We make rehabilitation equipment and already build a pump unit that blows and sucks air through one outlet. We need the glove for it: a pneumatic hand rehabilitation glove that opens and closes a paralysed left hand, for patients at home and in clinics. A carer puts it on while the patient sits. The hand should be able to practise gripping a cup. The carer must be able to choose by hand, at the glove, which digits move and which are held. No hard part may rest on bare skin, because these patients may not feel a pressure sore. Worn actuators should be replaceable. The glove is used indoors, on warm, damp skin.

| Item | Target or limit |
|---|---|
| Volume | 20,000 a year |
| Wrist | 180 mm girth; moves between straight and 35° bent back |
| Digits | Joints 39 and 26 mm apart (little finger 26 and 26), 8 mm under the skin of the back; finger ends 18 × 18 mm, thumb 20 × 21 mm; knuckles 20 mm apart at the closest |
| Air | −70 to +120 kPa, relief at 150 kPa |
| Pump socket | 6.5 mm bore, 12 mm deep; latch closes on a 4.8 mm neck, 1.5 to 3.1 mm inside the mouth |
| Total curl | Fingers 180°, little finger 160°, thumb 110° |
| Closing torque at each joint, 120 kPa | 0.15 N m; little finger 0.12 N m |
| Speed at each joint | 35°/s |
| Object held | 0.3 kg, shared by five digits |
| Mass on the hand, without supply line | 250 g at most |
| Height above the skin, knuckles to fingertips | 30 mm at most |
| Misuse | 100 N on any housing; 0.5 N m on any hand control |
| Life | 100,000 openings and closings |
| Supply line | 1 m at least |

---

**What a fist asks for**

A finger that curls 180° turns through 3.14 rad. Anything on its back must lengthen by that angle times its height above the joints. Fabric whose middle lies 10 mm above the joints grows by 31 mm, and an actuator higher up grows by more. The air gives only 0.12 MPa to close and 0.07 MPa to open, so area and lever have to supply the torque.

My first alternative is cords in the palm, pulled by air cylinders on the forearm. At a 10 mm lever, 0.15 N m takes 15 N, so each cylinder needs 125 mm², a 13 mm bore, and 31 mm of stroke. The cords would lie where the cup goes, and they can't push a hand open.

The second is a smooth rubber tube on the back of each digit. With its axis 23.5 mm above the joints it must stretch 74 mm on 89 mm, or 83%. A 16.5 mm tube with a 0.9 mm wall has 44 mm² of rubber. Even with a soft modulus of 1 MPa, and allowing for the way rubber softens as it stretches, it resists with about 22 N. The air on its bore gives 20 N, so nothing is left for the joints.

A bellows unfolds instead of stretching, and it works both ways. I put one along the back of each digit, held off the fabric by clips. It pushes a cap at the fingertip forward and a holder at the knuckle back. The fabric below ties the two together, so the digit curls. Vacuum packs the folds and draws it straight.

**Bellows**

Crests are 16.5 mm and roots 9 mm, with 0.5 mm flanks. The mean diameter at mid-wall is 12.05 mm, which gives 114 mm²: 13.7 N at 120 kPa, 17 N at the relief's 150 kPa and 8 N of pull at −70 kPa. I design the load path for 20 N.

Folds come in groups of four at 13 mm pitch, with plain lands between them for the clips. Long fingers have seven groups, the thumb six, the little finger five. A fist then asks 74 / 28 = 2.6 mm of each fold, and 3.3 mm on the little finger.

The material is high-tear liquid silicone of 80 Shore A. The moulding core has to come out past the roots, so it is split into three leaves that are drawn one after the other. I mould each bellows in three lengths, which keeps the cores short. The root and tip lengths serve all five digits, and only the middle length differs. They are bonded in conical laps, 4.7 mm deep, each under a clip.

**The backing has to stretch**

A backing that doesn't stretch would hold the fingertip back like a splint. I use one strip of 2 mm stretch neoprene per digit, cut along its wales, which gives 35% under 8 N. On a long finger, 89 mm × 0.35 = 31 mm, just what the fist needs, provided that the cloth also stretches where the clips' feet pinch it. The little finger has only 63 mm. There 35% would give 22 mm where 160° asks for 28, so its strip is of a softer knit that gives 45% under 5 N.

A zigzag along both edges pulls straight at each strip's full stretch; the little finger's has stitches of 0.95 mm instead of 1.1. Its four threads of 30 N each then take any further thrust.

The fingertip goes into a neoprene pocket, 48 mm deep on a long finger, and a 7.5 mm band holds the middle link. Both are stretched over a heated pad and sewn on through a 4 mm flange.

**Hard pieces on soft cloth**

Clips, caps and holders are moulded in PA6; 27 clips a glove make 540,000 a year. Each is open to one side. A clip's 12 mm bore takes a 12.2 mm land through a 10.2 mm mouth, so a worn bellows snaps out sideways.

A foot under the fabric carries a stud for each clip and cap, staked from above. The feet therefore go in while the digit is flat at the sewing machine, and the bulky pieces follow later. Each foot squeezes the fabric by 0.7 mm. The foot plate at the tip is also sewn through six eyes, so the thrust doesn't hang on one hole in stretchy cloth. The holder's own two studs go down through hand panel and backing into a plate. Jersey linings and pads cover all these feet.

Clips are 15.4 mm wide and holders 16.6 mm over their rear flange, which suits knuckles 20 mm apart. The soft backings are 29 mm wide at the fingertips, so their edges have to fold where the fingers close up.

**Air from one outlet to five digits**

One silicone hose, 4 × 6.5 mm and 1.2 m long as sold (it is drawn shorter), enters a box on the wrist. An ABS distributor inside has six barbs: one for the hose and five for 4 × 6 mm polyurethane tubes. Each tube runs through a bought quarter-turn acetal stopcock to its holder. A shut valve traps the air and holds its digit.

The valves can't sit in a row. Their wings span 26.5 mm and the front ports are 17 mm apart, so I stagger them along the tubes.

In each holder a PP nipple stretches the bellows' 4 mm neck bore to 4.8 mm. Its flange bears on a rib, so thrust and any pull on the tube go into the holder.

The hose is tied on its barb, and box base and cover squeeze it to 5.8 mm. At the pump end a 6.3 mm plug carries an O-ring that stands at 7.1 mm in the 6.5 mm socket: 0.3 mm of squeeze on a 1.5 mm cord.

When the wrist straightens, the tubes over it need about 0.61 rad × 31 mm = 19 mm more length: they lie 10 mm above a cuff 42 mm deep, so 31 mm from its middle. Loops of slack would catch on clothing, so the box moves instead. It hangs on a neoprene tab sewn to the cuff at its front end only, and 20 mm of free tab folds over under it. I expect up to 30 mm of travel.

**Cuff, straps and the other processes**

Cuff and hand panel are loop-faced neoprene, so hook tape grips anywhere on them. Three straps run through the webs of the hand. A neoprene flap, 72 mm wide and sewn under the cuff's rear edge, runs 20 mm farther back between box and forearm. At this volume the flat cloth is die-cut, and the box's base and cover are moulded in ABS.

**Assembly and service**

Each digit is sewn flat with its covered feet, lining, pocket and, on a finger, band; the remaining feet follow. Each bellows is bonded, fitted with its nipple and leak-tested. The distributor is welded shut, gets its tubes and hose, and is closed in the box with four screws. Cuff, tab, hand panel and digits are sewn together. Then clips, caps and holders are staked, the bellows snapped in, the straps sewn on and the box staked to its tab. The box is turned forward on the tab while the flap is sewn under the cuff, and the last tubes are pushed on.

**Check against the brief**

- **Torque: to be tested at the end of a full fist, with nothing to spare on paper.** Near straight, 13.7 N × 23.5 mm = 0.32 N m. In a fist the folds' stiffness and their bowing between clips leave an estimated 9.9 N, or 0.23 N m, and the stretched backing takes 8 N × 10 mm = 0.08. That leaves a long finger 0.23 − 0.08 = 0.15 N m; a knit that takes 10 N would leave 0.13. The little finger's bellows gives 0.19 at most, and its knuckle leans by 30°, so its backing may take only 5 N: (0.19 − 0.05) × cos 30° = 0.12 N m. On a strip of 22 × 2 mm that is 0.11 MPa at 45%, which is soft for neoprene, so samples of the cloth have to show it first. The thumb asks less of its backing (25%) and of each fold (1.9 mm), but its torque is still to be worked out. A higher bellows would use up the height limit, so softer folds or cloth must make up any shortfall. So soft a cloth carries less of the thrust, and a test has to show that the pocket stays on the fingertip.
- **Curl: to be tested.** The little finger asks its backing for 28 / 63 = 0.44, and there both knit and zigzag give 45% before they lock. With the other digits' 35% it would lock at about 126°. Whether the cloth also stretches where the clips' feet pinch it is to be tested on every digit. If it doesn't, six feet of 7 mm leave a long finger 47 mm of cloth, which locks at about 94°; the feet must then shrink, and knit and zigzag must give more, as 35% is only just enough on the whole 89 mm.
- **Speed: to be tested with the pump unit.** A fist of all digits takes about 38 mL of compressed air in 2 s, which is 84 mL of free air at 120 kPa. The air that first fills the packed bellows and the hose comes on top.
- **0.3 kg object: met on paper where its weight lies on the digits**, with 0.6 N × 84 mm = 0.05 N m at a long finger's knuckle, against 0.15 N m. A cup gripped from the side hangs on friction, and that is to be tested.
- **Wrist movement: to be tested**, with 30 mm expected against 19 mm needed.
- **Hand sizes: met at the pockets' mouths**, which are 18 mm wide and 18 mm deep inside, the thumb's 20 and 21 mm. The pockets grow shallower toward the tip, and the neoprene has to stretch over a finger that tapers less. The cuff closes to 180 mm. Side by side the pockets take 18 + 2 × 1.5 = 21 mm each on knuckles 20 mm apart, so a fist has to be tried first.
- **Height: met with the hand open, to be measured in a fist.** With the hand open, the highest place is the strap over the little finger's holder, at 26.7 mm. In a fist the bellows bow outward by an estimated 3.9 mm and reach about 28 mm, too near 30 mm for a guess; if it is more, the clips must stand closer.
- **Mass: met by estimate.** I expect 190 g; a sum piece by piece comes nearer 210 g, against 250 g.
- **100 N on the box: to be tested.** If the cover's two props took it all, each 2.25 mm² end would see 22 MPa, which ABS bears. A thumb that presses midway between them bends the 1.8 mm roof to an estimated 35 MPa, which leaves little margin. Tip caps and root holders, open on one side, are still to be worked out at 100 N.
- **0.5 N m on a valve: to be tested.** Its two stop teeth see about 31 MPa, which acetal bears. But the body hangs on soft tubes, which let it swing aside unless the carer holds it. If they kink, it needs a mount.
- **Air range: to be tested.** I expect the folds to stay round at −70 kPa and to hold well above the relief pressure.
- **Pump socket and supply line: met**, with the fit above, an 11 mm nose, a 4.8 mm neck under the latch and 1.2 m of hose.
- **No hard part on skin: met**, behind the cuff by the flap. The plate that holds the box to its tab stands there only 1.6 mm above the line of the cuff's inner face, so without the flap a soft forearm might touch it. The rear 15 mm of the box also overhang the cuff, 4 mm above that line. The flap is 2 mm thick and reaches 5 mm past the box's rear edge. Just behind the cuff the box stands about 2 mm past the flap on each side, but there the arm curves away below it. It doesn't close round the arm, so it needn't widen with the forearm as a longer cuff must. The carer has to see that it lies flat.
- **Life: to be tested, and my main worry.** Where the folds bow in a fist I estimate 73% strain at the middle root, and 80% on the little finger. That is why a bellows snaps out without tools. If samples crack before 100,000 cycles, more folds must share the stroke.
- **Replaceable actuators: met.** The tube is pulled off the nipple and the bellows flexed out sideways; on the little finger the strap is opened first.
- **Choice of digits: met**, with one stopcock for each.
- **Volume: not shown yet.** The pieces made for the glove are moulded, die-cut or formed over a pad, but cycle times and cavities for 300,000 bellows lengths and 200,000 bonded laps a year have to be worked out.
- **Warm, damp skin: not shown.** The neoprene's skin tolerance and its washing have to be tested.
- **Putting on: to be tested with carers**, who must guide limp fingers into closed pockets.

design.py (build123d, millimetres) builds the pieces and their assembly, and ends with product, the parts list, where each made piece names the folder of its shop programs. Its other words: bodies: what moves as one, the first standing still; joins: how the copies of a body hold; joints: a tree, each at 0 in the pose drawn; stops: copies that meet at the end of a range; cables: drawn only; order: each copy with the way it comes from, and how far; show: about six seconds of the product at work; stands: false if it is held, hung or bolted down; mounted: what a wall, door or bench holds; slings: cloth or cord fast to two bodies; bends: pressed aside as the other moves; limbs: a latch, tab or flap that bends as part of its piece; yearly: how many are made in a year; spec: the ratings, loads, sizes and flows of such a product; drives: what moves each axis; tools: tool points with their payload. Part 1 of 2:

FILE: design.py
"""Pneumatic hand rehabilitation glove, left hand, as worn: fingers drawn straight by vacuum, wrist bent back."""

import math

from build123d import *


# Fabric: jersey-faced neoprene; the black pieces have a loop face.
# A digit's backing is cut along the wales of its two faces. It stretches 35% under 8 N, the little finger's 45% under 5 N, and so follows the back of the bending finger. There its knit locks,
# and the zigzag along both edges pulls straight: four polyester threads of 30 N each take all further thrust from the tip cap to the hand panel
FABRIC = 2
POCKET_T = 1.5
LINING = 1  # stretch jersey between the feet and the skin
LINING_SEWN = 0.8  # as the pocket's seam squeezes it
HOOK = 1  # hook tape
STRAP_Z = HOOK + FABRIC  # a strap's outer face above the fabric that it grips
THREAD_D, SEAM_INSET = 0.3, 1.8
STITCH, THROW = 1.1, 1  # a zigzag stitch along the edge and across it: its thread is 35% longer than its row
LITTLE_STITCH = 0.95  # on the little finger, whose thread is 45% longer
HOOK_SIZES = {"narrow": (9, 22), "wide": (14, 18), "cuff": (20, 36)}

# Wrist and hand. The origin lies under the seam between cuff and hand panel
CUFF_DEPTH = 42
CUFF_REAR = -53
CUFF_RELIEF = -9  # its front edge behind the thumb
CUFF_SIDES = (-33, 54)  # at the seam, over the heel of the hand
CUFF_TAPERS = (4.5, 15)  # its sides close in to a girth of 180 at the wrist
HEEL = 21  # where the straps turn from the palm onto the cuff
PALM_SLOPE = 20
WRIST_LIFT = 35
STRAP_DEPTH = CUFF_DEPTH + FABRIC
WRIST_Z = STRAP_DEPTH + 0.5
SHOULDER_R = 13  # of the cuff, on both sides of the box
CUFF_LAP_R = 21  # where it turns under the wrist
BINDING_INSET = 3.5
FLAP_W, FLAP_LAP, FLAP_REAR = 72, 9, CUFF_REAR - 20  # the flap between box and forearm: its width, its lap under the cuff, and its rear edge

# Bellows: high-tear liquid silicone of 80 Shore A (E = 9.4 MPa). Deep folds and thick lands are its hoops:
# in a fist it swells to 17.2 mm at the relief's 150 kPa, still holds at 300, and stays round at -70 kPa without help from the clips.
AXIS_H = 12.5  # above the backing
CREST_D = 16.5
ROOT_D = 9
FLANK_WALL, CREST_WALL = 0.5, 0.9  # crests and roots are half rounds, inside and out
BORE = ROOT_D - 2 * FLANK_WALL  # of roots and lands
FOLD, FOLD_GAP = 1.8, 0.4  # the pitch, and the groove between two folds; they are moulded as they lie packed
FOLDS = 4
LAND_D = 12.2
LAP, SPIGOT_D = 4.7, (9.3, 10)  # one length's end in the last land of the length behind it: its depth, and its cone at tip and root
BOND = 0.5  # the room for adhesive all round that cone
LAP_SEAT = 0.3  # the spigot's end face; the bevel round it centres the spigot in the socket's floor, and keeps the adhesive out of the bore
NECK_D = 7
NECK_BORE = 4
NECK_FREE = 1.9  # between the folds and the holder or cap
NECK_BARE = 1.2  # of that, before the cone that carries the thrust
COLLAR_D, COLLAR_T = 11, 5.5  # the collar in the holder; the button in the cap has the same diameter
END_PLAY = 0.1  # of collar and button between their two walls
PITCH = 13
GROUP_L = FOLDS * FOLD
FIRST_GROUP = NECK_FREE + GROUP_L / 2  # from the holder's front

# Clips, tip caps and root holders
CLIP_L, CLIP_W, CLIP_H = 6, 15.4, 20.3
CLIP_BORE = LAND_D - 0.2
CLIP_MOUTH = LAND_D - 2
CLIP_HOOK = 4.8  # how far the hook reaches past the axis
CLIP_WALL = 1.6
CLIP_EDGE = 0.3
CLIP_GROOVE = (5.4, 5.3)  # in its seat, for the staked head: width, and the floor's height
HOOD_RISE = 8  # of the roof above the axis
HOOD_WALL = 1.6
HOOD_END = 1.8
HOOD_ROOF = 4  # how far the roof reaches past the axis on the open side
NECK_SEAT, NECK_LIPS = 6.8, 5.6  # the keyhole in an end wall, and its throat
RIB_T = 1.4  # behind the nipple's flange
CAP_L, CAP_W, CAP_R = 9.5, 16.5, 5
HOLDER_L, HOLDER_W, HOLDER_R = 18, 15, 6.5
HOLDER_FLANGE = 0.8  # its rear wall stands out all round
HOLDER_AXIS = AXIS_H - FABRIC  # it stands on the hand panel, under which the backing's tail is sewn
HOLDER_STUDS = (5.5, -5.5)  # it takes the thrust's moment on two studs
POST, SHANK = (6, 3), (5, 2)  # a stud: its shoulder in the fabric, and its shank in the foot
# Under clips and caps the stud stands on the foot and is staked from above, so that the digit is sewn before they go on
CAP_POST, CAP_SHANK, CLIP_SHANK = (10, 7), (6, 2.4), (3.6, 2)  # the cap's one shoulder is wide enough for the thrust's moment
CAP_FLOOR = 1.7  # under the staked head
HEAD_LAP, HEAD_H = 0.8, 1  # that head: how far it stands out round its shank, and its height
HOLE_PLAY = (0.4, 0.2)  # of a shoulder in its hole in the fabric
SHANK_PLAY = 0.2
PINCH = 0.7  # a foot squeezes the fabric by so much, until it meets the shoulder
STAKE_SINK, STAKE_STOCK = 0.8, 0.55  # the head that is melted into the foot's countersink, and the length that gives it
FOOT_T = 1.1
FEET = {"retainer": (12, 7, 3), "plate": (19, 16, 5), "root": (14, 21, 4), "keeper": (24, 10, 3)}  # width, length, corner
EYE_D, EYE_ROWS, EYE_PITCH, EYES = 1.5, 14.5, 3.5, 3  # the foot plate's needle holes, in a row on each side under the cap's sole
DRAFT = 1
PIN_DRAFT = 0.6
LEAN = math.tan(math.radians(PIN_DRAFT))

# Finger fabric: each backing is one strip from its tail to the tip
FINGER_W, THUMB_W = 29, 31
WAIST_W = 22
FLARE = 8.5  # from the waist to the full width at the middle joint
TAIL_L = 21  # under the hand panel and the holder
FINGER_END = {"Middle": 22, "Little": 19, "Thumb": 19}  # the fabric's tip beyond the cap's rear face
SEAM_FLANGE = 4  # the allowance that pocket and band are sewn on with
POCKET_DEPTH, POCKET_SWELL = 18, 0.25  # inside at the mouth, and the power by which it deepens from the tip
THUMB_DEPTH, THUMB_SWELL = 21, 0.5
THUMB_WING = (14, 43, 11)  # its backing wraps down both sides: from, to, how deep
WING_SIDE, WING_FLARE, WING_R = 13.5, 12, 4.5
JOINT_GAP = 2.5  # the linings stop so far from the middle joint
BAND_L, BAND_SLOT = 7.5, 3  # the band round the middle link, and the slot between it and the pocket

# Air
TUBE_D, TUBE_BORE = 6, 4
TUBE_BEND = 12  # soft polyurethane bends to 10
TUBE_SWELL = 7  # over a valve's barb
HOSE_D = 6.5
HOSE_BEND = 15  # the soft silicone hose's least bend radius
HOSE_BARB_D = 5.2
TIE_W, TIE_T, TIE_HEAD = 2.5, 1, 4
AIR_BORE = 2.3
BARB_D, BARB_L = 4.9, 6  # for 4 mm tube
NIPPLE_FLANGE = (10, 1.2)  # between the bellows' collar and the holder's rib
NIPPLE_D, NIPPLE_CREST = 4.8, 5.4  # in the collar's bore
NIPPLE_TIGHT = NIPPLE_D - NECK_BORE  # it stretches the bore by 20%, and the thick collar grips all round with 0.7 MPa
NIPPLE_SHANK, NIPPLE_NOSE = 2.6, 2.2  # their lengths
NIPPLE_Y = -HOOD_END - COLLAR_T  # the flange's front, from the holder's front
RING_CORD = 1.5
GROOVE_W = 1.4 * RING_CORD
RING_STRETCH = 0.1  # a groove's floor over its ring's bore
VALVE_D, VALVE_H = 11.5, 15
VALVE_BEAD = 0.35  # round the body, under the handle and at its foot
VALVE_BORE = 8
VALVE_BARB_L = 5.5
VALVE_PLAY = 0.15
VALVE_STOP = (3.2, 1.4)  # the two teeth under the handle
HUB_D, HUB_H, HUB_HOLLOW = 11.6, 4.6, 5.6
WING_SPAN, WING_T, WING_H = 26.5, 3.6, 3.4
VALVE_TURN = 90  # clockwise to shut
PLUG_NOSE_D, PLUG_NOSE_L = 6.3, 11  # for the pump unit's 6.5 mm socket
LATCH_D, LATCH_W = 4.8, 1.6  # the groove that the socket's latch drops into
PLUG_GRIP_D, PLUG_GRIP_L = 8.5, 9
PLUG_BARBS = (8, 4)  # the lengths of its two barbs; the tie lies behind the first
PLUG_RING_D = 4
LABEL_T, LABEL_W, LABEL_D, LABEL_REACH, LABEL_WRAP = 0.3, 10, 21, 15.5, 325
LABEL_TAIL = math.radians(LABEL_WRAP) * (TUBE_SWELL + LABEL_T) / 2

# Wrist box
BOX_Y = -45.5
BOX_H = 16
BOX_WALL = 1.8
BOX_HALF = [(35.3, -22.3, 4), (40.3, -1, 70), (35, 17.6, 8), (0, 23, 45)]  # corners and their radii
BOX_EDGE = 1.5
RIM_STEP, RIM_H = 0.4, 2.6  # the rim round the face stands on a narrow ledge
FACE_RIM, FACE_T = 2.8, 0.5
PORT_Z = 8
FRONT_PORTS = {"Little": -25.5, "Ring": -8.5, "Middle": 8.5, "Index": 25.5}
REAR_PORT = 23.5
BOX_SCREWS = [(side * x, y) for x, y in ((14.5, 14), (30.5, -16.5)) for side in (-1, 1)]
SCREW_D, SCREW_L, SCREW_HEAD = 2.2, 9.5, (4.2, 1.8)
SCREW_SEAT, TOWER_H = 2.1, 3.6
# The box hangs on a tab that is sewn to the cuff at its front end only. As the wrist straightens, the finger tubes draw the box 19 mm ahead,
# and the tab's free 20 mm fold over under it, which gives them 30 mm of slack
TAB_W, TAB_ENDS, TAB_SEAM = 24, (-21, 19), 10  # its width, its ends, and where its box stitch starts
KEEPER_Y = -15  # the plate on the box's studs, under the tab and behind the cuff
BOX_STUDS = (-5, 5)
BOX_PLAY = 0.25
HOSE_GRIP_D = 5.8  # base and cover squeeze the hose in its port
GALLERY = (60, 8, 9)  # the distributor's chamber, outside
GALLERY_WALL = 1.6
GALLERY_Y = -7.5
DIRECTOR = (0.7, 0.5, 0.1)  # the ridge under its lid that the ultrasonic weld melts: its root, height and tip
TONGUE_T, TONGUE_H, TONGUE_PLAY = 1, 1.5, 0.1
CRADLE_X, CRADLE_T, CRADLE_PLAY = 17, 1.3, 0.05  # the ribs in which it lies fast
CRADLE_JAW, CRADLE_TOP, PROP_L = 3, 6.5, 2.4
EAR = (3, 5, 1.4)  # at each of its ends; the cover bears on these


def seat(x, y, z, yaw=0, pitch=0, roll=0):
    return Pos(x, y, z) * Rot(0, 0, yaw) * Rot(pitch, 0, 0) * Rot(0, roll, 0)


def point(place, x, y, z=0):
    return (place * Pos(x, y, z)).position


def way(place, x, y, z):
    return point(place, x, y, z) - place.position


WRIST = Pos(0, 0, WRIST_Z)
HAND = WRIST * Rot(WRIST_LIFT, 0, 0)
BOX = WRIST * Pos(0, BOX_Y, FABRIC)
MANIFOLD = BOX * Pos(0, GALLERY_Y, PORT_Z)
ON_AXIS = Pos(0, 0, AXIS_H)

# Each digit: y along it from the front of its root holder, z = 0 on its backing
DIGIT = {
    "Index": HAND * seat(37.5, 41, -FABRIC, 1.5),
    "Middle": HAND * seat(9.5, 48.5, -FABRIC, 4.5),
    "Ring": HAND * seat(-10, 39, -FABRIC, 16),
    "Little": HAND * seat(-31, 34.3, -10, 28, -13, -8),
    "Thumb": WRIST * seat(63, 13, -12, -44.5, 23.5, 100),
}
HOLDER = {d: place * Pos(0, -HOLDER_L / 2, FABRIC) for d, place in DIGIT.items()}
FINGERS = ["Index", "Middle", "Ring", "Little"]
LONG = FINGERS[:3]
GROUPS = {"Index": 7, "Middle": 7, "Ring": 7, "Little": 5, "Thumb": 6}
HINGES = {d: (1, 3, 5) if d == "Little" else (1, 4, 6) for d in DIGIT}  # the fold groups over the wearer's joints
CURL = {**{d: (60, 70, 50) for d in LONG}, "Little": (55, 60, 45), "Thumb": (25, 40, 45)}
LEFT_HOLDERS = ["Index", "Thumb"]  # their windows face the other way


def group_y(n):
    return FIRST_GROUP + (n - 1) * PITCH


def clip_y(n):
    return group_y(n) + PITCH / 2


def cap_y(digit):
    return group_y(GROUPS[digit]) + FIRST_GROUP


def joint_y(digit, k):
    return group_y(HINGES[digit][k])


def lining_y(digit):
    """Where the tip lining starts."""
    return joint_y(digit, 1) + JOINT_GAP


def mouth_y(digit):
    """Where the pocket starts; a finger's band lies behind it."""
    return lining_y(digit) + (BAND_L + BAND_SLOT) * (digit in FINGERS)


def tip_y(digit):
    return cap_y(digit) + FINGER_END["Middle" if digit in LONG else digit]


def half_width(digit):
    return (THUMB_W if digit == "Thumb" else FINGER_W) / 2


def studs_y(digit):
    return [y - HOLDER_L / 2 for y in HOLDER_STUDS] + [clip_y(n) for n in range(1, GROUPS[digit])]


def valve_place(start, end, along, roll):
    run = (end - start).normalized()
    return seat(*(start + run * along), math.degrees(math.atan2(-run.X, run.Y)), math.degrees(math.asin(run.Z)), roll)


# A finger's tube turns once before the box and once behind the holder; its valve hangs between the two bends.
# The valves are staggered, so that the wings pass each other at every setting
BOX_BEND = {d: point(BOX, FRONT_PORTS[d], y, PORT_Z) for d, y in {"Index": 19.5, "Middle": 38.4, "Ring": 22, "Little": 30.5}.items()}
BOX_BEND["Thumb"] = point(WRIST, 63.5, -65, -13.5)
HOLDER_BEND = {d: point(DIGIT[d], 0, -HOLDER_L - back, AXIS_H) for d, back in {"Index": 5.3, "Middle": -0.3, "Ring": 1.7, "Little": 2, "Thumb": 6}.items()}
VALVE = {d: valve_place(BOX_BEND[d], HOLDER_BEND[d], along, roll) for d, (along, roll) in {"Index": (24, 6.5), "Middle": (15.2, -10), "Ring": (14.5, -3.5), "Little": (13.1, -1.5), "Thumb": (25, 68)}.items()}
THUMB_LOOP = (56, -92, -8)  # the corner of its tube behind the box
ON_FLOOR = HOSE_D / 2 - WRIST_Z
HOSE_WAY = [(-REAR_PORT, -71, FABRIC + PORT_Z), (-27.5, -85.5, 6), (-40, -88, -11.5), (-50.5, -61, -24), (-63, -85, -46.2), (-61.5, -103, -31), (-80.5, -149, ON_FLOOR)]  # 1.2 m as sold
PLUG = seat(-10, HOSE_WAY[-1][1], PLUG_GRIP_D / 2, 90)
LABEL = VALVE["Thumb"] * Pos(0, -VALVE_D / 2 - 1.2 - LABEL_W / 2, 0) * Rot(0, -48, 0)


def eased(corners):
    """Corners (x, y) or (x, y, radius), each radius cut down to what its two sides have room for."""
    spots = [Vector(c[0], c[1]) for c in corners]
    halves = [math.tan(math.radians((b - a).get_angle(c - b)) / 2) for a, b, c in zip(spots[-1:] + spots, spots, spots[1:] + spots[:1])]
    wants = [(c[2] if len(c) > 2 and half > 0.01 else 0) * half for c, half in zip(corners, halves)]
    shares = [min(1, 0.96 * (b - a).length / max(u + v, 1e-9)) for a, b, u, v in zip(spots, spots[1:] + spots[:1], wants, wants[1:] + wants[:1])]
    return [(p.X, p.Y, want * min(shares[k - 1], shares[k]) / half if want else 0) for k, (p, want, half) in enumerate(zip(spots, wants, halves))]


def rounded_path(spots, radii, closed=False):
    """Straight runs through the spots, with an arc of the given radius in each corner."""
    edges, ends = [], []
    for k, (b, radius) in enumerate(zip(spots, radii)):
        if not radius:
            ends.append((b, None, b))
            continue
        back, on = (spots[k - 1] - b).normalized(), (spots[(k + 1) % len(spots)] - b).normalized()
        half = math.radians(back.get_angle(on)) / 2
        ends.append((b + back * (radius / math.tan(half)), b + (back + on).normalized() * (radius / math.sin(half) - radius), b + on * (radius / math.tan(half))))
    for k, (start, middle, end) in enumerate(ends):
        if middle is not None:
            edges.append(Edge.make_three_point_arc(start, middle, end))
        onward = ends[(k + 1) % len(ends)][0]
        if (closed or k + 1 < len(ends)) and (onward - end).length > 1e-6:
            edges.append(Edge.make_line(end, onward))
    return Wire(edges)


def rounded(corners):
    """The face inside a polygon with round corners, looking up."""
    corners = eased(corners)
    if sum(a[0] * b[1] - a[1] * b[0] for a, b in zip(corners, corners[1:] + corners[:1])) < 0:
        corners.reverse()
    return Face(rounded_path([Vector(x, y) for x, y, _ in corners], [r for *_, r in corners], closed=True))


def mirrored(half):
    """A polygon's right half, and its left."""
    return half + [(-x, *rest) for x, *rest in reversed(half) if x]


def facing(place, origin, normal):
    return Plane(point(place, *origin), z_dir=way(place, *normal))


class Cloth:
    """A flat pattern and how it lies when worn: flat faces with a round bend between each two.

    The pattern's z = 0 is the outer side. Face 0 lies at the given place, and each fold adds a face.
    """

    def __init__(self, place, thick=FABRIC):
        self.place, self.thick = place, thick
        self.faces, self.folds, self.outline, self.slots = [Location()], {}, [], []

    def fold(self, face, plane, radius):
        """Bends from a face into the plane; the radius is the outer side's, negative in a hollow."""
        into = (self.place * self.faces[face]).inverse()
        normal, origin = way(into, *plane.z_dir), point(into, *plane.origin)
        across = Vector(normal.X, normal.Y).normalized() * math.copysign(1, radius)
        angle = math.acos(normal.Z)
        start = origin.dot(normal) / across.dot(normal) - abs(radius) * math.tan(angle / 2)
        new, length = len(self.faces), abs(radius - self.thick / 2) * angle
        self.folds[new] = (face, Plane(across * start, x_dir=across, z_dir=(0, 0, 1)).location, radius, length, plane.origin)
        self.faces.append(self.ruling(new, length) * Pos(-length, 0, 0) * self.folds[new][1].inverse())
        return new

    def ruling(self, fold, run):
        """The line across a bend, so far into it: y along the line, z out of the cloth."""
        face, line, radius, _, _ = self.folds[fold]
        return self.faces[face] * line * Pos(0, 0, -radius) * Rot(0, math.degrees(run / (radius - self.thick / 2)), 0) * Pos(0, 0, radius)

    def flat(self, face, spot, radius=0):
        """A spot on a face, as a corner of the pattern."""
        p = point((self.place * self.faces[face]).inverse(), *spot)
        return (p.X, p.Y, radius)

    def cross(self, fold, plane, share=0.5, radius=0):
        """Where the plane crosses a bend, as a corner of the pattern."""
        _, line, _, length, _ = self.folds[fold]
        there = self.place * self.ruling(fold, share * length)
        p = point(line, share * length, (plane.origin - there.position).dot(plane.z_dir) / way(there, 0, 1, 0).dot(plane.z_dir))
        return (p.X, p.Y, radius)

    def rim(self, fold, plane):
        """The edge that a plane leaves over a whole bend."""
        return [self.cross(fold, plane, share, 200) for share in (0.02, 0.26, 0.5, 0.74, 0.98)]

    def worn(self, x, y, folds=()):
        """The place of a spot of the pattern, which lies on face 0 or past one of these bends."""
        for fold in folds:
            _, line, _, length, _ = self.folds[fold]
            run, along, _ = point(line.inverse(), x, y)
            if run > 0:
                return self.place * (self.ruling(fold, run) * Pos(0, along, 0) if run < length else self.faces[fold] * Pos(x, y, 0))
        return self.place * Pos(x, y, 0)

    def slot(self, face, place, post=POST):
        """A hole for the stud that stands at this place."""
        length, width = (size + play for size, play in zip(post, HOLE_PLAY))
        (x0, y0, _), (x1, y1, _) = (self.flat(face, point(place, side * (length - width) / 2, 0)) for side in (-1, 1))
        self.slots.append(((x0, y0), (x1, y1), width))

    def pattern(self):
        with BuildSketch() as pattern:
            add(rounded(self.outline))
            for a, b, width in self.slots:
                SlotCenterPoint(((a[0] + b[0]) / 2, (a[1] + b[1]) / 2), b, width, mode=Mode.SUBTRACT)
        return pattern.sketch.face()

    def divided(self):
        """The pattern's flat faces, and for each bend its lines across as (run, from y, to y)."""
        pattern = self.pattern()
        flats, bends = {0: pattern}, {}
        beyond = lambda line, run: line * Pos(run + 500, 0, 0) * Face.make_rect(1000, 1000)
        for new, (face, line, _, length, mark) in self.folds.items():
            mark = Vector(*self.flat(new, mark)[:2])
            flap = min((flats[face] & beyond(line, 0)).faces(), key=lambda f: f.distance_to(mark))
            flats[face], flats[new] = (flats[face] - flap).face(), (flap & beyond(line, length)).face()
            middle, bends[new] = (flap - flats[new]).face().center(), []
            for run in (length * k / 12 for k in range(13)):
                across = min((pattern & Edge.make_line(point(line, run, -400), point(line, run, 400))).edges(), key=lambda e: e.distance_to(middle))
                bends[new].append((run, *sorted(point(line.inverse(), *(across @ end)).Y for end in (0, 1))))
        return flats, bends

    def solids(self):
        """The bends and the faces, each as a solid."""
        flats, bends = self.divided()
        cut = lambda fold, run, y0, y1: self.ruling(fold, run) * Wire.make_polygon([(0, y0, 0), (0, y1, 0), (0, y1, -self.thick), (0, y0, -self.thick)])
        return [Solid.make_loft([cut(fold, *line) for line in lines]) for fold, lines in bends.items()] + [self.faces[k] * Solid.extrude(flat, (0, 0, -self.thick)) for k, flat in flats.items()]


def draped(cloth):
    solids = cloth.solids()
    with BuildPart() as piece:
        add(solids[0].fuse(*solids[1:], tol=1e-4) if cloth.folds else solids[0])
    return piece.part


MITRE = facing(WRIST * Rot(WRIST_LIFT / 2, 0, 0), (0, 0, 0), (0, 1, 0))
PALM = WRIST * Pos(0, HEEL, -STRAP_DEPTH) * Rot(WRIST_LIFT + PALM_SLOPE, 0, 0)
CUFF_LEFT, CUFF_RIGHT = (WRIST * seat(x, 0, 0, math.copysign(taper, -x)) for x, taper in zip(CUFF_SIDES, CUFF_TAPERS))
UP, DOWN, AHEAD = (0, 0, 1), (0, 0, -1), (0, 1, 0)


def upright(x):
    return facing(WRIST, (x, 0, 0), (1, 0, 0))


def cuff_cloth():
    """Wraps the wrist under the box; its ends lap under the wrist."""
    cloth = Cloth(WRIST)
    side = cloth.fold(0, facing(CUFF_LEFT, (0, -20, -18), (-1, 0, 0)), SHOULDER_R)
    lap = cloth.fold(side, facing(WRIST, (10, -20, -CUFF_DEPTH), DOWN), CUFF_LAP_R)
    ball = cloth.fold(0, facing(CUFF_RIGHT, (0, -25, -17), (1, 0, 0)), SHOULDER_R)
    under = cloth.fold(ball, facing(WRIST, (10, -20, STRAP_Z - CUFF_DEPTH), DOWN), CUFF_LAP_R - STRAP_Z)
    rear, relief = (facing(WRIST, (0, y, 0), AHEAD) for y in (CUFF_REAR, CUFF_RELIEF))
    front = CUFF_DEPTH * math.tan(math.radians(WRIST_LIFT / 2))
    cloth.outline = [
        *cloth.rim(side, MITRE), *cloth.rim(lap, MITRE),
        cloth.flat(lap, point(WRIST, 42, front), 12), cloth.flat(lap, point(WRIST, 36, -30), 30), cloth.flat(lap, point(WRIST, 24, CUFF_REAR), 14),
        *cloth.rim(lap, rear)[::-2], *cloth.rim(side, rear)[::-2], *cloth.rim(ball, rear)[::2], *cloth.rim(under, rear)[::2],
        cloth.flat(under, point(WRIST, -6, CUFF_REAR), 12), cloth.flat(under, point(WRIST, -6, front - 1), 12),
        cloth.cross(under, MITRE, 0.8, 15), cloth.cross(under, relief, 0.2, 10), cloth.cross(ball, relief, 0.7, 6), cloth.cross(ball, MITRE, 0.2),
    ]
    return cloth


def hand_cloth():
    """Lies on the back of the hand. It turns down to the thumb, and drops toward the little finger, whose seat is slit from the ring finger's."""
    cloth = Cloth(HAND)
    faces = {d: 0 for d in LONG}
    faces["Little"], faces["Thumb"] = cloth.fold(0, Plane(HOLDER["Little"]), 12), cloth.fold(0, Plane(HOLDER["Thumb"]), 10)
    skirt = cloth.fold(faces["Little"], facing(HAND, (-41, 12, -22), (-0.93, -0.37, 0)), 10)
    on = lambda digit, x, y, radius=0: cloth.flat(faces[digit], point(DIGIT[digit], x, y, FABRIC), radius)
    cloth.outline = [
        (46, 0), on("Thumb", -9.5, -TAIL_L - 1, 4), on("Thumb", 10, -TAIL_L - 1, 4), on("Thumb", 10, 0, 2), cloth.cross(faces["Thumb"], facing(DIGIT["Thumb"], (0, 0, 0), AHEAD), 0.2, 6),
        (57, 30, 12), on("Index", 11, 0), on("Index", -11, 0), on("Middle", 11, 0), on("Middle", -10.5, 0),
        on("Ring", 10, 0), on("Ring", -8, 0), on("Ring", -6.4, -19.5, 2), (-5, 18.5, 1.5), (-6, 14.5, 1.5), (-12.5, 16, 4),
        on("Little", 7.5, 0), on("Little", -10, 0),
        cloth.flat(skirt, point(HAND, -46, 22, -28), 9), cloth.flat(skirt, point(HAND, -33, -8, -26)),
        *cloth.rim(skirt, MITRE)[::-2], cloth.cross(faces["Little"], MITRE, 0.5, 200),
    ]
    for digit, face in faces.items():
        for y in HOLDER_STUDS:
            cloth.slot(face, HOLDER[digit] * Pos(0, y, 0))
    return cloth


ROOT_EDGES = {  # the right edge and the left edge, outward; the webs of the hand lie between them
    "Index": ([(11, 1, 2), (11, 16, 6), (15.5, 24, 6), (11.5, 31, 6)], [(-11, 1, 2)]),
    "Middle": ([(11, 1, 2)], [(-10.5, 1, 2), (-12.6, 22, 10)]),
    "Ring": ([(10, 1, 2), (12.5, 29, 10)], [(-8, 1, 2), (-8, 18, 6), (-11, 24, 6)]),
    "Little": ([(7.5, 13, 3)], [(-10, 1, 2)]),
}


def tip_corners(digit, start):
    half = half_width(digit)
    return mirrored([(half, start), (half, tip_y(digit), half)])


def backing_cloth(digit):
    """A digit's backing, with a hole for each stud on it."""
    cloth = Cloth(Location())
    tail = lambda side: [(side * HOLDER_W / 2, -TAIL_L, 3), (side * HOLDER_W / 2, -3, 3)]
    if digit == "Thumb":
        start, end, deep = THUMB_WING
        edges = []
        for side in (1, -1):
            wall = seat(side * WING_SIDE, start, 0, -side * WING_FLARE)
            wing = cloth.fold(0, facing(wall, (0, 15, -deep / 2), (side, 0, 0)), WING_R)
            corner = lambda y, z, radius: cloth.flat(wing, point(wall, 0, y - start, z), radius)
            edges.append([tail(side)[0], (side * HOLDER_W / 2, start - 1, 1), corner(start + 4, -deep, 5), corner(end - 8, -deep, 5), (side * (THUMB_W / 2 - 1), end, 1)])
    else:
        edges = [tail(side) + edge + [(side * WAIST_W / 2, joint_y(digit, 1) - FLARE, 10)] for side, edge in zip((1, -1), ROOT_EDGES[digit])]
    cloth.outline = edges[0] + tip_corners(digit, lining_y(digit) - 1) + edges[1][::-1]
    for y in studs_y(digit):
        cloth.slot(0, Pos(0, y, 0))
    cloth.slot(0, Pos(0, cap_y(digit) + CAP_L / 2, 0), CAP_POST)
    return cloth


def flat_cloth(outline, thick):
    cloth = Cloth(Location(), thick)
    cloth.outline = outline
    return cloth


def oblong(width, length, corner):
    return mirrored([(width / 2, -length / 2, corner), (width / 2, length / 2, corner)])


def root_lining_cloth(digit):
    """Covers the retainers from the knuckle to the middle joint."""
    half = FEET["root"][0] / 2
    return flat_cloth(mirrored([(half, joint_y(digit, 0) + JOINT_GAP, 3), (half, joint_y(digit, 1) - JOINT_GAP, 3)]), LINING)


def tip_lining_cloth(digit):
    """Covers the feet beyond the middle joint, and is caught in the pocket's seam."""
    tongue = [(FEET["root"][0] / 2, lining_y(digit), 2), (FEET["root"][0] / 2, mouth_y(digit), 1)] * (digit in FINGERS)
    return flat_cloth(tongue + tip_corners(digit, mouth_y(digit)) + [(-x, *rest) for x, *rest in tongue[::-1]], LINING)


STRAP_ENDS = {"Thumb": (27, 22), "Middle": (8, 15), "Ring": (-7, 14)}  # middle and width under the cuff
STRAP_GRIP = -10  # the y of the box stitches that hold them there


def strap_tail(cloth, wall, name, edges):
    """From the web, under the palm to the cuff: the right edge down, and the left edge back."""
    x, width = STRAP_ENDS[name]
    palm = cloth.fold(wall, facing(PALM, (x, 20, 0), DOWN), 7)
    cuff = cloth.fold(palm, facing(WRIST, (x, STRAP_GRIP, -STRAP_DEPTH), DOWN), 14)
    side = lambda sign, web: [
        cloth.cross(palm, upright(web), 0.9, 40), cloth.cross(cuff, upright(x + sign * width / 2), 0.4, 40),
        cloth.flat(cuff, point(WRIST, x + sign * width / 2, STRAP_GRIP - 17), width / 2),
    ]
    return side(1, edges[1]) + side(-1, edges[0])[::-1]


def thumb_strap_cloth():
    cloth = Cloth(HAND * Pos(0, 0, STRAP_Z))
    end = cloth.fold(0, facing(WRIST, (46, -6, STRAP_Z), UP), -6)
    web = cloth.fold(0, facing(HAND, (59, 46, -10), (0.72, 0.69, 0)), 7)
    cloth.outline = [
        (46, 44, 10), (46.8, 22, 10), (33.5, 3, 8), cloth.flat(end, point(WRIST, 40, -9), 12), cloth.flat(end, point(WRIST, 58, -11), 11), (67, 28, 30),
        cloth.cross(web, upright(66), 0.7, 10), *strap_tail(cloth, web, "Thumb", (46, 62)), cloth.cross(web, upright(50), 0.6, 10),
    ]
    return cloth


def middle_strap_cloth():
    cloth = Cloth(HAND * Pos(0, 0, STRAP_Z))
    web = cloth.fold(0, facing(HAND, (23, 74, -6), AHEAD), 6)
    cloth.outline = [
        (17, 54, 30), (19.8, 29, 4), (16.5, 24, 6), (16, 2.5, 7), (29.5, 2.5, 8), (29.3, 54, 30),
        cloth.cross(web, upright(25.8), 0.1, 30), *strap_tail(cloth, web, "Middle", (20, 25.8)), cloth.cross(web, upright(20), 0.1, 30),
    ]
    return cloth


CUFF_SHOULDER = CUFF_LEFT * Pos(SHOULDER_R, -19, -SHOULDER_R) * Rot(0, -65, 0) * Pos(0, 0, SHOULDER_R)


def ring_strap_cloth():
    """Comes up between ring and little finger, crosses the little finger's holder, and ends on the cuff's shoulder."""
    cloth = Cloth(DIGIT["Little"] * Pos(0, 0, AXIS_H + HOOD_RISE + HOLDER_FLANGE + FABRIC))
    web = cloth.fold(0, facing(HAND, (-25, 52, 0), (-0.3, 0.95, 0)), 5)
    ramp = cloth.fold(0, facing(HAND, (-35.5, 8, 6), (-0.8, -0.35, 0.5)), 10)
    end = cloth.fold(ramp, Plane(CUFF_SHOULDER * Pos(0, 0, STRAP_Z)), -8)
    tip = lambda x: cloth.flat(end, point(CUFF_SHOULDER, x, -14), 4)
    across, level = (lambda y: facing(HAND, (0, y, 0), AHEAD)), (lambda z: facing(HAND, (0, 0, z), UP))
    cloth.outline = [
        (3, -1, 30), cloth.cross(ramp, across(29), 0.7, 30), cloth.cross(end, level(-8), 0.2, 20), tip(-6), tip(6),
        cloth.cross(end, level(3.5), 0.3, 20), cloth.cross(ramp, across(18.5), 0.6, 20), (15.5, -9, 10),
        cloth.cross(web, upright(-22), 0.5, 10), *strap_tail(cloth, web, "Ring", (-28, -22)), cloth.cross(web, upright(-28), 0.5, 10),
    ]
    return cloth


def hook_cloth(kind):
    return flat_cloth(oblong(*HOOK_SIZES[kind], 2), HOOK)


def pad_cloth():
    return flat_cloth(oblong(*FEET["root"]), LINING)


def tab_cloth():
    cloth = flat_cloth(mirrored([(TAB_W / 2, y, 3) for y in TAB_ENDS]), FABRIC)
    for x in BOX_STUDS:
        cloth.slot(0, Pos(x, KEEPER_Y, 0))
    return cloth


def flap_cloth():
    """Keeps the box and its keeper off the forearm behind the cuff. Its front is sewn under the flat of the cuff."""
    half, front, step = FLAP_W / 2, CUFF_REAR + FLAP_LAP, CUFF_REAR - 1.5
    return flat_cloth([
        (25, front, 3), (25, step, 2), (half, step, 4), (half, FLAP_REAR, 10),
        (-half, FLAP_REAR, 10), (-half, step, 4), (-15, step, 2), (-15, front, 3),
    ], FABRIC)


def face_cloth():
    return flat_cloth(box_corners(FACE_RIM + 0.15), FACE_T)


def make_cuff():
    return draped(cuff_cloth())


def make_hand_panel():
    return draped(hand_cloth())


def make_index_backing():
    return draped(backing_cloth("Index"))


def make_middle_backing():
    return draped(backing_cloth("Middle"))


def make_ring_backing():
    return draped(backing_cloth("Ring"))


def make_little_backing():
    return draped(backing_cloth("Little"))


def make_thumb_backing():
    return draped(backing_cloth("Thumb"))


def make_root_lining():
    return draped(root_lining_cloth("Middle"))


def make_little_root_lining():
    return draped(root_lining_cloth("Little"))


def make_tip_lining():
    return draped(tip_lining_cloth("Middle"))


def make_little_tip_lining():
    return draped(tip_lining_cloth("Little"))


def make_thumb_tip_lining():
    return draped(tip_lining_cloth("Thumb"))


def make_thumb_strap():
    return draped(thumb_strap_cloth())


def make_middle_strap():
    return draped(middle_strap_cloth())


def make_ring_strap():
    return draped(ring_strap_cloth())


def make_narrow_hook_patch():
    return draped(hook_cloth("narrow"))


def make_wide_hook_patch():
    return draped(hook_cloth("wide"))


def make_cuff_hook_patch():
    return draped(hook_cloth("cuff"))


def make_plate_pad():
    return draped(pad_cloth())


def make_box_tab():
    return draped(tab_cloth())


def make_rear_flap():
    return draped(flap_cloth())


def make_face_plate():
    return draped(face_cloth())


def pocket_form(digit, skin=0):
    """A finger's end, from behind the pocket's mouth at y = 0: half ellipses under z = 0, with a skin of this thickness on them."""
    margin = SEAM_FLANGE + POCKET_T
    length, half = tip_y(digit) - mouth_y(digit) - margin, half_width(digit) - margin
    depth, swell = (THUMB_DEPTH, THUMB_SWELL) if digit == "Thumb" else (POCKET_DEPTH, POCKET_SWELL)

    def section(back, wide, narrowing, ahead=0, lean=1, skin=skin):
        deep, arc = depth * (back / length) ** swell, []
        for c, s in ((math.cos(math.pi * k / 12), math.sin(math.pi * k / 12)) for k in range(13)):
            normal = Vector(c / wide, lean * (narrowing * c * c / wide + swell * s * s / back), -s / deep).normalized()
            arc.append(Vector(wide * c, length - back + ahead, -deep * s) + normal * skin)
        return Wire([Edge.make_spline(arc, parameters=list(range(13))), Edge.make_line(arc[-1], arc[0])])

    shank = [(half + (length + 10 - half) * k / 6, half, 0) for k in range(6, 0, -1)]
    tip = [(half - half * math.sin(turn), half * math.cos(turn), math.tan(turn)) for turn in (math.radians(a) for a in (0, 20, 38, 53, 65, 75))]
    sections = [section(*shank[0], lean=0)] + [section(*row) for row in shank[1:] + tip]
    return Solid.make_loft(sections + [section(tip[-1][0], tip[-1][1] / 2, 0, skin + 0.2, 0, 0)] * bool(skin))


def pocket_plan(digit, inset=0):
    """The outline of a pocket's flange, from behind its mouth."""
    half, end = half_width(digit) - inset, tip_y(digit) - mouth_y(digit) - inset
    return rounded(mirrored([(half, -8), (half, end, half)]))


def pocket_pad(digit, inset):
    """The finger's end under a ledge for the flange, with a round between them."""
    finger = Pos(0, 0, 0.02) * pocket_form(digit)
    with BuildPart() as pad:
        extrude(pocket_plan(digit, inset), amount=POCKET_DEPTH / 3)
        add(finger)
        split(bisect_by=Plane.XZ.offset(5), keep=Keep.BOTTOM)
        under = pad.edges().filter_by(Plane.XY).filter_by_position(Axis.Z, -0.01, 0.01)
        fillet([e for e in under if e.center().Y > 0 and e.distance_to(finger) < 0.01], POCKET_T + 0.1)
    return pad.part


def pocket(digit):
    """Is sewn on by its flange."""
    pad = pocket_pad(digit, -1)
    with BuildPart() as piece:
        extrude(pocket_plan(digit), amount=-POCKET_T)
        fillet(piece.edges().group_by(Axis.Z)[0].filter_by(lambda e: e.center().Y > 0), POCKET_T - 0.3)
        add(Pos(0, 0, -0.02) * pocket_form(digit, POCKET_T))
        add(pad, mode=Mode.SUBTRACT)
        split(bisect_by=Plane.XZ, keep=Keep.BOTTOM)
    return piece.part


def make_pocket():
    return pocket("Middle")


def make_thumb_pocket():
    return pocket("Thumb")


def make_little_pocket():
    return pocket("Little")


def band_line(skin=0):
    """Corners (x, z, round) of a band from flange to flange: its inner side."""
    wall, depth = FINGER_W / 2 - SEAM_FLANGE - POCKET_T + skin, LINING + POCKET_DEPTH + skin
    return mirrored([(FINGER_W / 2, -skin, 0), (wall, -skin, 2 * POCKET_T - skin), (wall, -depth, wall - 1)])


def make_pocket_band():
    """Holds the finger's middle link to the backing; it is sewn on and shaped like the pocket."""
    with BuildPart() as piece:
        with BuildSketch(Plane.XZ):
            add(rounded(band_line(POCKET_T) + band_line()[::-1]))
        extrude(amount=-BAND_L)
    return piece.part


LAND_END = (PITCH - GROUP_L - FOLD_GAP) / 2  # from the clip's middle
LAP_END = LAND_END - 0.2  # a socket's rim


def lap_line(middle, gap):
    """Corners (radius, y, round) from the bore over the seat to the foot of a lap's cone: the spigot's if gap is 0, the socket's if it is the bond line."""
    floor, seat_r, cone_r = middle + LAP_END - LAP, BORE / 2 + LAP_SEAT, SPIGOT_D[0] / 2 + gap
    return [(BORE / 2, floor, 0), (seat_r, floor, 0), (cone_r, floor + cone_r - seat_r, 0)]


def fold_line(middle, skin):
    """Corners (radius, y, round) of the wall over a fold group: its outside if skin is 0, its inside if skin is 1."""
    line = []
    for k in range(-FOLDS, FOLDS + 1):
        if k % 2:
            radius, turn = CREST_D / 2 - skin * CREST_WALL, (FOLD - FOLD_GAP) / 2 - skin * FLANK_WALL
        else:
            radius, turn = ROOT_D / 2 - skin * FLANK_WALL, FOLD_GAP / 2 + skin * FLANK_WALL
        line += [(radius, middle + k * FOLD / 2 + side * turn, turn) for side in (-1, 1)]
    return line


def group_lines(middle, behind, ahead):
    """The outer and the inner line of a fold group, between what lies behind and ahead of it: a neck, a land or a spigot of this diameter."""
    outer, inner = fold_line(middle, 0), fold_line(middle, 1)[1:-1]
    for outside, side, end in ((behind, -1, 0), (ahead, 1, -1)):
        groove = slice(0, 2) if side < 0 else slice(-2, None)
        if outside == NECK_D:  # the last flank is a cone, which thickens toward the neck
            outer[groove], inner[end] = [(NECK_D / 2, middle + side * (FIRST_GROUP - NECK_BARE), 0.6)], (NECK_BORE / 2, *inner[end][1:])
        else:
            outer[groove] = (outer[groove][::side] + [(outside / 2, outer[end][1], 0.25)])[::side]
    return outer, inner


def bellows_lines(groups, first=False, last=False):
    """A length from its neck at the holder, or from its spigot under a clip, to its socket or its closed button."""
    ends = [NECK_D if first else SPIGOT_D[1]] + [LAND_D] * (groups - 1) + [NECK_D if last else LAND_D]
    start, stem, collar = (FIRST_GROUP if first else PITCH / 2), NECK_D / 2, COLLAR_D / 2
    if first:  # the collar lies between the holder's front wall and the nipple's flange; its bore has a lead-in
        outer = [(collar, NIPPLE_Y, 0.8), (collar, -HOOD_END, 0.8), (stem, -HOOD_END, 0.2)]
        bore, groove, crest = NECK_BORE / 2, (NIPPLE_CREST - NIPPLE_TIGHT) / 2, NIPPLE_Y + NIPPLE_SHANK
        inner = [(bore + 0.4, NIPPLE_Y, 0), (bore, NIPPLE_Y + 0.4, 0), (bore, crest - 0.3, 0), (groove, crest, 0), (groove, crest + 0.2, 0), (bore, crest + NIPPLE_NOSE / 2, 0)]
    else:
        tip, *outer = lap_line(0, 0)
        inner = [tip]
    for k in range(groups):
        lines = group_lines(start + k * PITCH, ends[k], ends[k + 1])
        outer, inner = outer + lines[0], inner + lines[1]
    middle = start + (groups - 1) * PITCH
    if last:  # the button fills the cap from its rear wall to its front wall
        rear, front, wall = middle + FIRST_GROUP + HOOD_END, middle + FIRST_GROUP + CAP_L - HOOD_END - END_PLAY, (NECK_D - NECK_BORE) / 2
        outer += [(stem, rear, 0.2), (collar, rear, 1), (collar, front, 1.5), (0, front, 0)]
        inner += [(NECK_BORE / 2, front - wall, 1), (0, front - wall, 0)]
    else:
        rim = middle + PITCH / 2 + LAP_END
        outer += [(LAND_D / 2, rim, 0)]
        inner += lap_line(middle + PITCH / 2, BOND) + [(SPIGOT_D[1] / 2 + BOND, rim, 0)]
    return outer, inner


def revolved(outer, inner):
    """The solid between two lines of corners (radius, y, round) about y."""
    corners = outer + inner[::-1]
    with BuildPart() as piece:
        with BuildSketch():
            add(Face(rounded_path([Vector(r, y) for r, y, _ in corners], [turn for *_, turn in corners], closed=True)))
        revolve(axis=Axis.Y)
    return piece.part


def turned(outer, inner=(), axis=Axis.Y):
    """The solid between two lines (radius, height) about the axis."""
    with BuildPart() as piece:
        with BuildSketch(Plane.XY if axis == Axis.Y else Plane.XZ):
            Polygon(*outer, *inner[::-1], align=None)
        revolve(axis=axis)
    return piece.part


END_GROUPS = 2  # in the root length, and in the tip length
BELLOWS = {
    "root": bellows_lines(END_GROUPS, first=True),
    "tip": bellows_lines(END_GROUPS, last=True),
    **{d: bellows_lines(GROUPS[d] - 2 * END_GROUPS) for d in ("Middle", "Little", "Thumb")},
}


def make_root_bellows():
    return revolved(*BELLOWS["root"])


def make_finger_bellows():
    return revolved(*BELLOWS["Middle"])


def make_thumb_bellows():
    return revolved(*BELLOWS["Thumb"])


def make_little_bellows():
    return revolved(*BELLOWS["Little"])


def make_tip_bellows():
    return revolved(*BELLOWS["tip"])


def countersink(z):
    """The cone of a staked head, from its face at this height."""
    with BuildPart() as cone:
        with BuildSketch(Plane.XY.offset(z)):
            SlotOverall(*(size + 2 * STAKE_SINK for size in SHANK))
        extrude(amount=STAKE_SINK, taper=45)
    return cone.part


def studs(spots, layers=1, staked=True):
    """Studs under z = 0, through so many layers of fabric and a foot: as staked with a hot tip, or as moulded, with stock and a lead-in."""
    grip = layers * FABRIC - PINCH
    head = countersink(-grip - FOOT_T)
    with BuildPart() as stud:
        with BuildSketch(Plane.XY.offset(0.1)):
            SlotOverall(*POST)
        extrude(amount=-grip - 0.1, taper=DRAFT)
        with BuildSketch(Plane.XY.offset(-grip)):
            SlotOverall(*SHANK)
        extrude(amount=-FOOT_T - (0 if staked else STAKE_STOCK))
        if staked:
            add(head)
        else:
            chamfer(stud.edges().group_by(Axis.Z)[0], 0.3)
    return [Pos(x, y, 0) * stud.part for x, y in spots]


def arch(width, height, floor=0):
    """A D on its back, across the digit."""
    return rounded(mirrored([(width / 2, floor), (width / 2, height, width / 2 - 0.5)]))


def stud_hole(shank, height):
    """Takes a foot's shank from z = 0 up; it has the shank's draft, and a lead-in."""
    with BuildPart() as hole:
        with BuildSketch():
            SlotOverall(*(size + SHANK_PLAY for size in shank))
        extrude(amount=height, taper=PIN_DRAFT)
        with BuildSketch():
            SlotOverall(*(size + SHANK_PLAY + 0.6 for size in shank))
        extrude(amount=0.5, taper=45)
    return hole.part


def clip_hole():
    return stud_hole(CLIP_SHANK, CLIP_GROOVE[1])


def make_clip():
    hole, inside, boss, seat_z = clip_hole(), CLIP_W / 2 - CLIP_WALL, CLIP_SHANK[0] / 2 + CLIP_WALL, CLIP_GROOVE[1] - 0.4
    hollows = [rounded([(side * x, z + rise * (side < 0), 0.8) for x, z, rise in ((boss, CLIP_WALL, 0), (inside, CLIP_WALL, 0), (inside, seat_z, 3), (boss, seat_z, 0))]) for side in (-1, 1)]
    with BuildPart() as piece:
        with BuildSketch(Plane.XZ) as hook:
            add(arch(CLIP_W, CLIP_H))
            with Locations((0, AXIS_H)):
                Circle(CLIP_BORE / 2, mode=Mode.SUBTRACT)
                Rectangle(CLIP_W, CLIP_MOUTH, align=(Align.MIN, Align.CENTER), mode=Mode.SUBTRACT)
            with Locations((CLIP_HOOK, AXIS_H)):
                Rectangle(CLIP_W, CLIP_H, align=Align.MIN, mode=Mode.SUBTRACT)
            fillet([v for v in hook.vertices() if v.X > CLIP_HOOK - 0.1 and v.Y > 1], 0.45)
            with Locations((0, CLIP_GROOVE[1])):
                Rectangle(CLIP_GROOVE[0], CLIP_BORE / 2, align=(Align.CENTER, Align.MIN), mode=Mode.SUBTRACT)
        extrude(amount=CLIP_L / 2, both=True, taper=DRAFT / 2)
        fillet([e for end in (0, -1) for e in piece.faces().sort_by(Axis.Y)[end].edges()], CLIP_EDGE)
        for side in (-1, 1):  # the foot is cored out to a web on each side of the stud
            extrude([Plane.XZ.offset(side * CLIP_L / 2) * hollow for hollow in hollows], amount=-side * (CLIP_L - CLIP_WALL) / 2, mode=Mode.SUBTRACT)
        add(hole, mode=Mode.SUBTRACT)
    return piece.part


FAR = 2 * CAP_W  # how far the window and the slots reach out of a cap or holder
RISE = FAR * math.tan(math.radians(DRAFT / 2))


def hood_room(width, radius, axis, start, end):
    """The room in a cap or holder from y = start to end, its window toward +x."""
    half, lean, height = width / 2 - HOOD_WALL - 0.15, RISE / FAR, axis + HOOD_RISE
    top = height - HOOD_WALL
    across = Plane.XZ * rounded([(-half, HOOD_WALL + RISE / 2, 0.8), (FAR, HOOD_WALL - RISE / 2), (FAR, height + 3), (HOOD_ROOF, height + 2), (HOOD_ROOF, top + 0.05), (-half + 0.15, top - 0.05, radius - HOOD_WALL)])
    plan = rounded([(-half - 1, start + half * lean), (FAR, start - RISE), (FAR, end + RISE), (-half - 1, end - half * lean)])
    with BuildPart() as room:
        extrude(across, amount=2 * HOLDER_L, both=True)
        extrude(plan, amount=height + 4, mode=Mode.INTERSECT)
        fillet([e for wall in room.faces().filter_by(lambda f: abs(f.normal_at().Y) > 0.9) for e in wall.edges() if e.center().X < HOOD_ROOF - 0.1 or e.center().Z < 2 * HOOD_WALL], 0.5)
    return room.part


def keyhole(axis, y, length):
    """The slot through an end wall, from y on: a seat for the neck behind two lips, and a lead-in from +x."""
    lips, mouth = NECK_LIPS / 2, NECK_D / 2 + 0.2
    with BuildPart() as slot:
        with BuildSketch(Plane.XZ.offset(-y)):
            with Locations((0, axis)):
                Circle(NECK_SEAT / 2)
                Polygon((0, -lips), (lips, -lips), (HOLDER_W / 2, -mouth), (FAR, -mouth), (FAR, mouth), (HOLDER_W / 2, mouth), (lips, lips), (0, lips), align=None)
        extrude(amount=-length)
    return slot.part


def cap_room():
    return hood_room(CAP_W, CAP_R, AXIS_H, HOOD_END, CAP_L - HOOD_END)


def cap_keyhole():
    return keyhole(AXIS_H, HOOD_END + 0.6, -FAR)

def holder_room():
    """A slotted rib stands in it behind the nipple's flange, and takes the bellows' thrust and any pull on the tube."""
    inside, seat_r = HOLDER_L / 2 - HOOD_END, NECK_SEAT / 2
    room = hood_room(HOLDER_W, HOLDER_R, HOLDER_AXIS, -inside, inside)
    with BuildPart() as rib:
        with BuildSketch(Plane.YZ.offset(-HOLDER_W / 2)):
            with Locations((HOLDER_L / 2 + NIPPLE_Y - NIPPLE_FLANGE[1] - END_PLAY - RIB_T / 2, HOLDER_AXIS)):
                Rectangle(RIB_T + 0.1, 3 * HOLDER_AXIS)
        extrude(amount=HOLDER_W / 2 + HOOD_ROOF - 0.5, taper=DRAFT / 2)
        with BuildSketch(Plane.XZ):
            with Locations((0, HOLDER_AXIS)):
                add(rounded([(-seat_r, -seat_r, seat_r), (FAR, -seat_r - RISE), (FAR, seat_r + RISE), (-seat_r, seat_r, seat_r)]))
        extrude(amount=inside, both=True, mode=Mode.SUBTRACT)
    return room - rib.part


def holder_keyholes():
    return [keyhole(HOLDER_AXIS, side * (HOLDER_L / 2 - HOOD_END - 0.6), side * FAR) for side in (1, -1)]


def hood(width, radius, height, start, end):
    """The outside of a cap or holder from y = start to end: a block with draft under a round roof."""
    roof = Plane.XZ * rounded(mirrored([(width / 2, 0), (width / 2 - 0.3, height, radius)]))
    with BuildPart() as block:
        with BuildSketch():
            with Locations((0, (start + end) / 2)):
                Rectangle(width + 0.2, end - start)
        extrude(amount=height + 1, taper=DRAFT / 2)
        extrude(roof, amount=2 * HOLDER_L, both=True, mode=Mode.INTERSECT)
    return block.part


def make_tip_cap():
    block = hood(CAP_W, CAP_R, AXIS_H + HOOD_RISE, 0, CAP_L)
    hollows = [cap_room(), cap_keyhole(), Pos(0, CAP_L / 2, 0) * stud_hole(CAP_SHANK, 2 * CAP_FLOOR)]
    with BuildPart() as piece:
        add(block)
        add(hollows, mode=Mode.SUBTRACT)
    return piece.part


def make_root_holder(staked=True):
    height, rear, hollows = HOLDER_AXIS + HOOD_RISE, -HOLDER_L / 2, [holder_room(), *holder_keyholes()]
    block = hood(HOLDER_W, HOLDER_R, height, rear + HOOD_END / 2, -rear)
    flange = hood(HOLDER_W + 2 * HOLDER_FLANGE, HOLDER_R + HOLDER_FLANGE, height + HOLDER_FLANGE, rear, rear + HOOD_END + 0.1)
    feet = studs([(0, y) for y in HOLDER_STUDS], 2, staked)
    with BuildPart() as piece:
        add([block, flange])
        add(hollows, mode=Mode.SUBTRACT)
        add(feet)
    return piece.part


def other_hand(shape):
    with BuildPart() as piece:
        add(shape)
        mirror(about=Plane.YZ, mode=Mode.REPLACE)
    return piece.part


def make_little_tip_cap():
    return other_hand(make_tip_cap())


def make_left_root_holder(staked=True):
    return other_hand(make_root_holder(staked))


def foot_blank(kind):
    with BuildPart() as plate:
        extrude(rounded(oblong(*FEET[kind])), amount=-FOOT_T)
        chamfer(plate.edges().group_by(Axis.Z)[0], 0.3)
    return plate.part


def foot(kind, spots):
    """Goes onto studs under the fabric, up to their shoulders; their ends are staked into its countersinks."""
    plate, sink = foot_blank(kind), countersink(-FOOT_T)
    with BuildPart() as piece:
        add(plate)
        with BuildSketch():
            with Locations(*spots):
                SlotOverall(*(size + SHANK_PLAY for size in SHANK))
        extrude(amount=-FOOT_T, mode=Mode.SUBTRACT)
        with Locations(*spots):
            add(sink, mode=Mode.SUBTRACT)
    return piece.part


def stud_foot(kind, post, shank, floor, staked):
    """Lies under the backing. Its stud stands up through that and through a clip or cap, whose floor has this height:
    as staked with a hot tip, which leans in through the open side, or as moulded, with stock and a lead-in."""
    plate, grip = foot_blank(kind), FABRIC - PINCH
    with BuildPart() as head:
        with BuildSketch(Plane.XY.offset(grip + floor)):
            SlotOverall(*(size + 2 * HEAD_LAP for size in shank))
        extrude(amount=HEAD_H)
        fillet(head.edges().group_by(Axis.Z)[-1], HEAD_H / 2)
    with BuildPart() as piece:
        add(plate)
        with BuildSketch():
            SlotOverall(*post)
        extrude(amount=grip, taper=DRAFT)
        with BuildSketch(Plane.XY.offset(grip)) as section:
            SlotOverall(*shank)
        extrude(amount=floor + (0 if staked else 1.1 * head.part.volume / section.sketch.area), taper=PIN_DRAFT)
        if staked:
            add(head.part)
        else:
            chamfer(piece.edges().group_by(Axis.Z)[-1], 0.3)
    return piece.part


def make_retainer(staked=True):
    return stud_foot("retainer", POST, CLIP_SHANK, CLIP_GROOVE[1], staked)


def make_foot_plate(staked=True):
    """Is sewn to the backing like a button, four times from eye to eye. The stitches carry the thrust past the stud's hole, which would gape under it."""
    plate = stud_foot("plate", CAP_POST, CAP_SHANK, CAP_FLOOR, staked)
    with BuildPart() as piece:
        add(plate)
        with BuildSketch():
            with GridLocations(EYE_ROWS, EYE_PITCH, 2, EYES):
                Circle(EYE_D / 2)
        extrude(amount=-FOOT_T, mode=Mode.SUBTRACT)
    return piece.part


def make_root_plate():
    return foot("root", [(0, y) for y in HOLDER_STUDS])


def make_box_keeper():
    return foot("keeper", [(x, 0) for x in BOX_STUDS])


def barb_line(start, crest=BARB_D, length=BARB_L):
    """(radius, y) of a barb from its root at y = start; a negative length points back."""
    at = lambda share: start + share * length
    return [(crest / 2 - 0.25, at(0)), (crest / 2 - 0.25, at(0.5)), (crest / 2, at(0.52)), (crest / 2 - 0.45, at(1))]


def bore_line(start, end):
    """(radius, y) of an air passage that narrows with draft from both ends to its middle."""
    return [(AIR_BORE / 2, start), (AIR_BORE / 2 - (end - start) / 2 * LEAN, (start + end) / 2), (AIR_BORE / 2, end)]


def bored(outer):
    return turned(outer, bore_line(outer[0][1], outer[-1][1]))


def make_nipple():
    """Joins the tube to the bellows' collar, which is stretched over its head. Its flange lies before the holder's rib, so that it can't back out."""
    radius, thick = NIPPLE_FLANGE[0] / 2, NIPPLE_FLANGE[1]
    head = [(NIPPLE_D / 2, 0), (NIPPLE_D / 2, NIPPLE_SHANK), (NIPPLE_CREST / 2, NIPPLE_SHANK + 0.1), (NECK_BORE / 2 - 0.1, NIPPLE_SHANK + NIPPLE_NOSE)]
    return bored(barb_line(-thick, length=-BARB_L)[::-1] + [(radius, -thick), (radius, 0)] + head)


PLUG_RING_Y = -PLUG_GRIP_L - PLUG_NOSE_L + 3.5


def make_hose_plug():
    """Goes into the pump unit."""
    floor = (PLUG_RING_D + RING_STRETCH) / 2
    nose, tip, groove, latch = PLUG_NOSE_D / 2, -PLUG_GRIP_L - PLUG_NOSE_L, GROOVE_W / 2, -PLUG_GRIP_L - 1.5
    return bored([
        (nose - 0.6, tip), (nose, tip + 1), (nose, PLUG_RING_Y - groove), (floor, PLUG_RING_Y - groove), (floor, PLUG_RING_Y + groove), (nose, PLUG_RING_Y + groove),
        (nose, latch - LATCH_W), (LATCH_D / 2, latch - LATCH_W), (LATCH_D / 2, latch), (nose, latch + 0.1),
        (nose, -PLUG_GRIP_L - 0.1), (PLUG_GRIP_D / 2, -PLUG_GRIP_L), (PLUG_GRIP_D / 2, 1.5 - PLUG_GRIP_L), (PLUG_GRIP_D / 2 - 0.7, 2.5 - PLUG_GRIP_L), (PLUG_GRIP_D / 2 - 0.7, -0.1),
        *barb_line(0, HOSE_BARB_D, PLUG_BARBS[0]), *barb_line(PLUG_BARBS[0] - PLUG_BARBS[1] / 2, HOSE_BARB_D, 1.5 * PLUG_BARBS[1])[2:],
    ])


def make_valve_body():
    top, radius, half = VALVE_H / 2, VALVE_D / 2, VALVE_STOP[0] / 2
    barb = turned([(0, VALVE_BORE / 2), (BARB_D / 2 - 0.25, VALVE_BORE / 2), *barb_line(radius, length=VALVE_BARB_L)[1:], (0, radius + VALVE_BARB_L)])
    with BuildPart() as piece:
        Cylinder(radius, VALVE_H)
        chamfer(piece.edges().filter_by(GeomType.CIRCLE), 0.4)
        with Locations((0, 0, top - 2.6), (0, 0, 1.3 - top)):
            Torus(radius - VALVE_BEAD, 2 * VALVE_BEAD)
        add([barb, Rot(0, 0, 180) * barb])
        Cylinder(VALVE_BORE / 2, VALVE_H, mode=Mode.SUBTRACT)
        Cylinder(AIR_BORE / 2, 2 * (radius + VALVE_BARB_L), rotation=(90, 0, 0), mode=Mode.SUBTRACT)
        with BuildSketch(Plane.XY.offset(top)):  # the notches in which the plug's teeth make their quarter turn, clockwise
            with PolarLocations(0, 2):
                Polygon((-half, -half), (VALVE_D, -half), (VALVE_D, VALVE_D), (-half, VALVE_D), align=None)
        extrude(amount=-VALVE_STOP[1] - VALVE_PLAY, mode=Mode.SUBTRACT)
    return piece.part
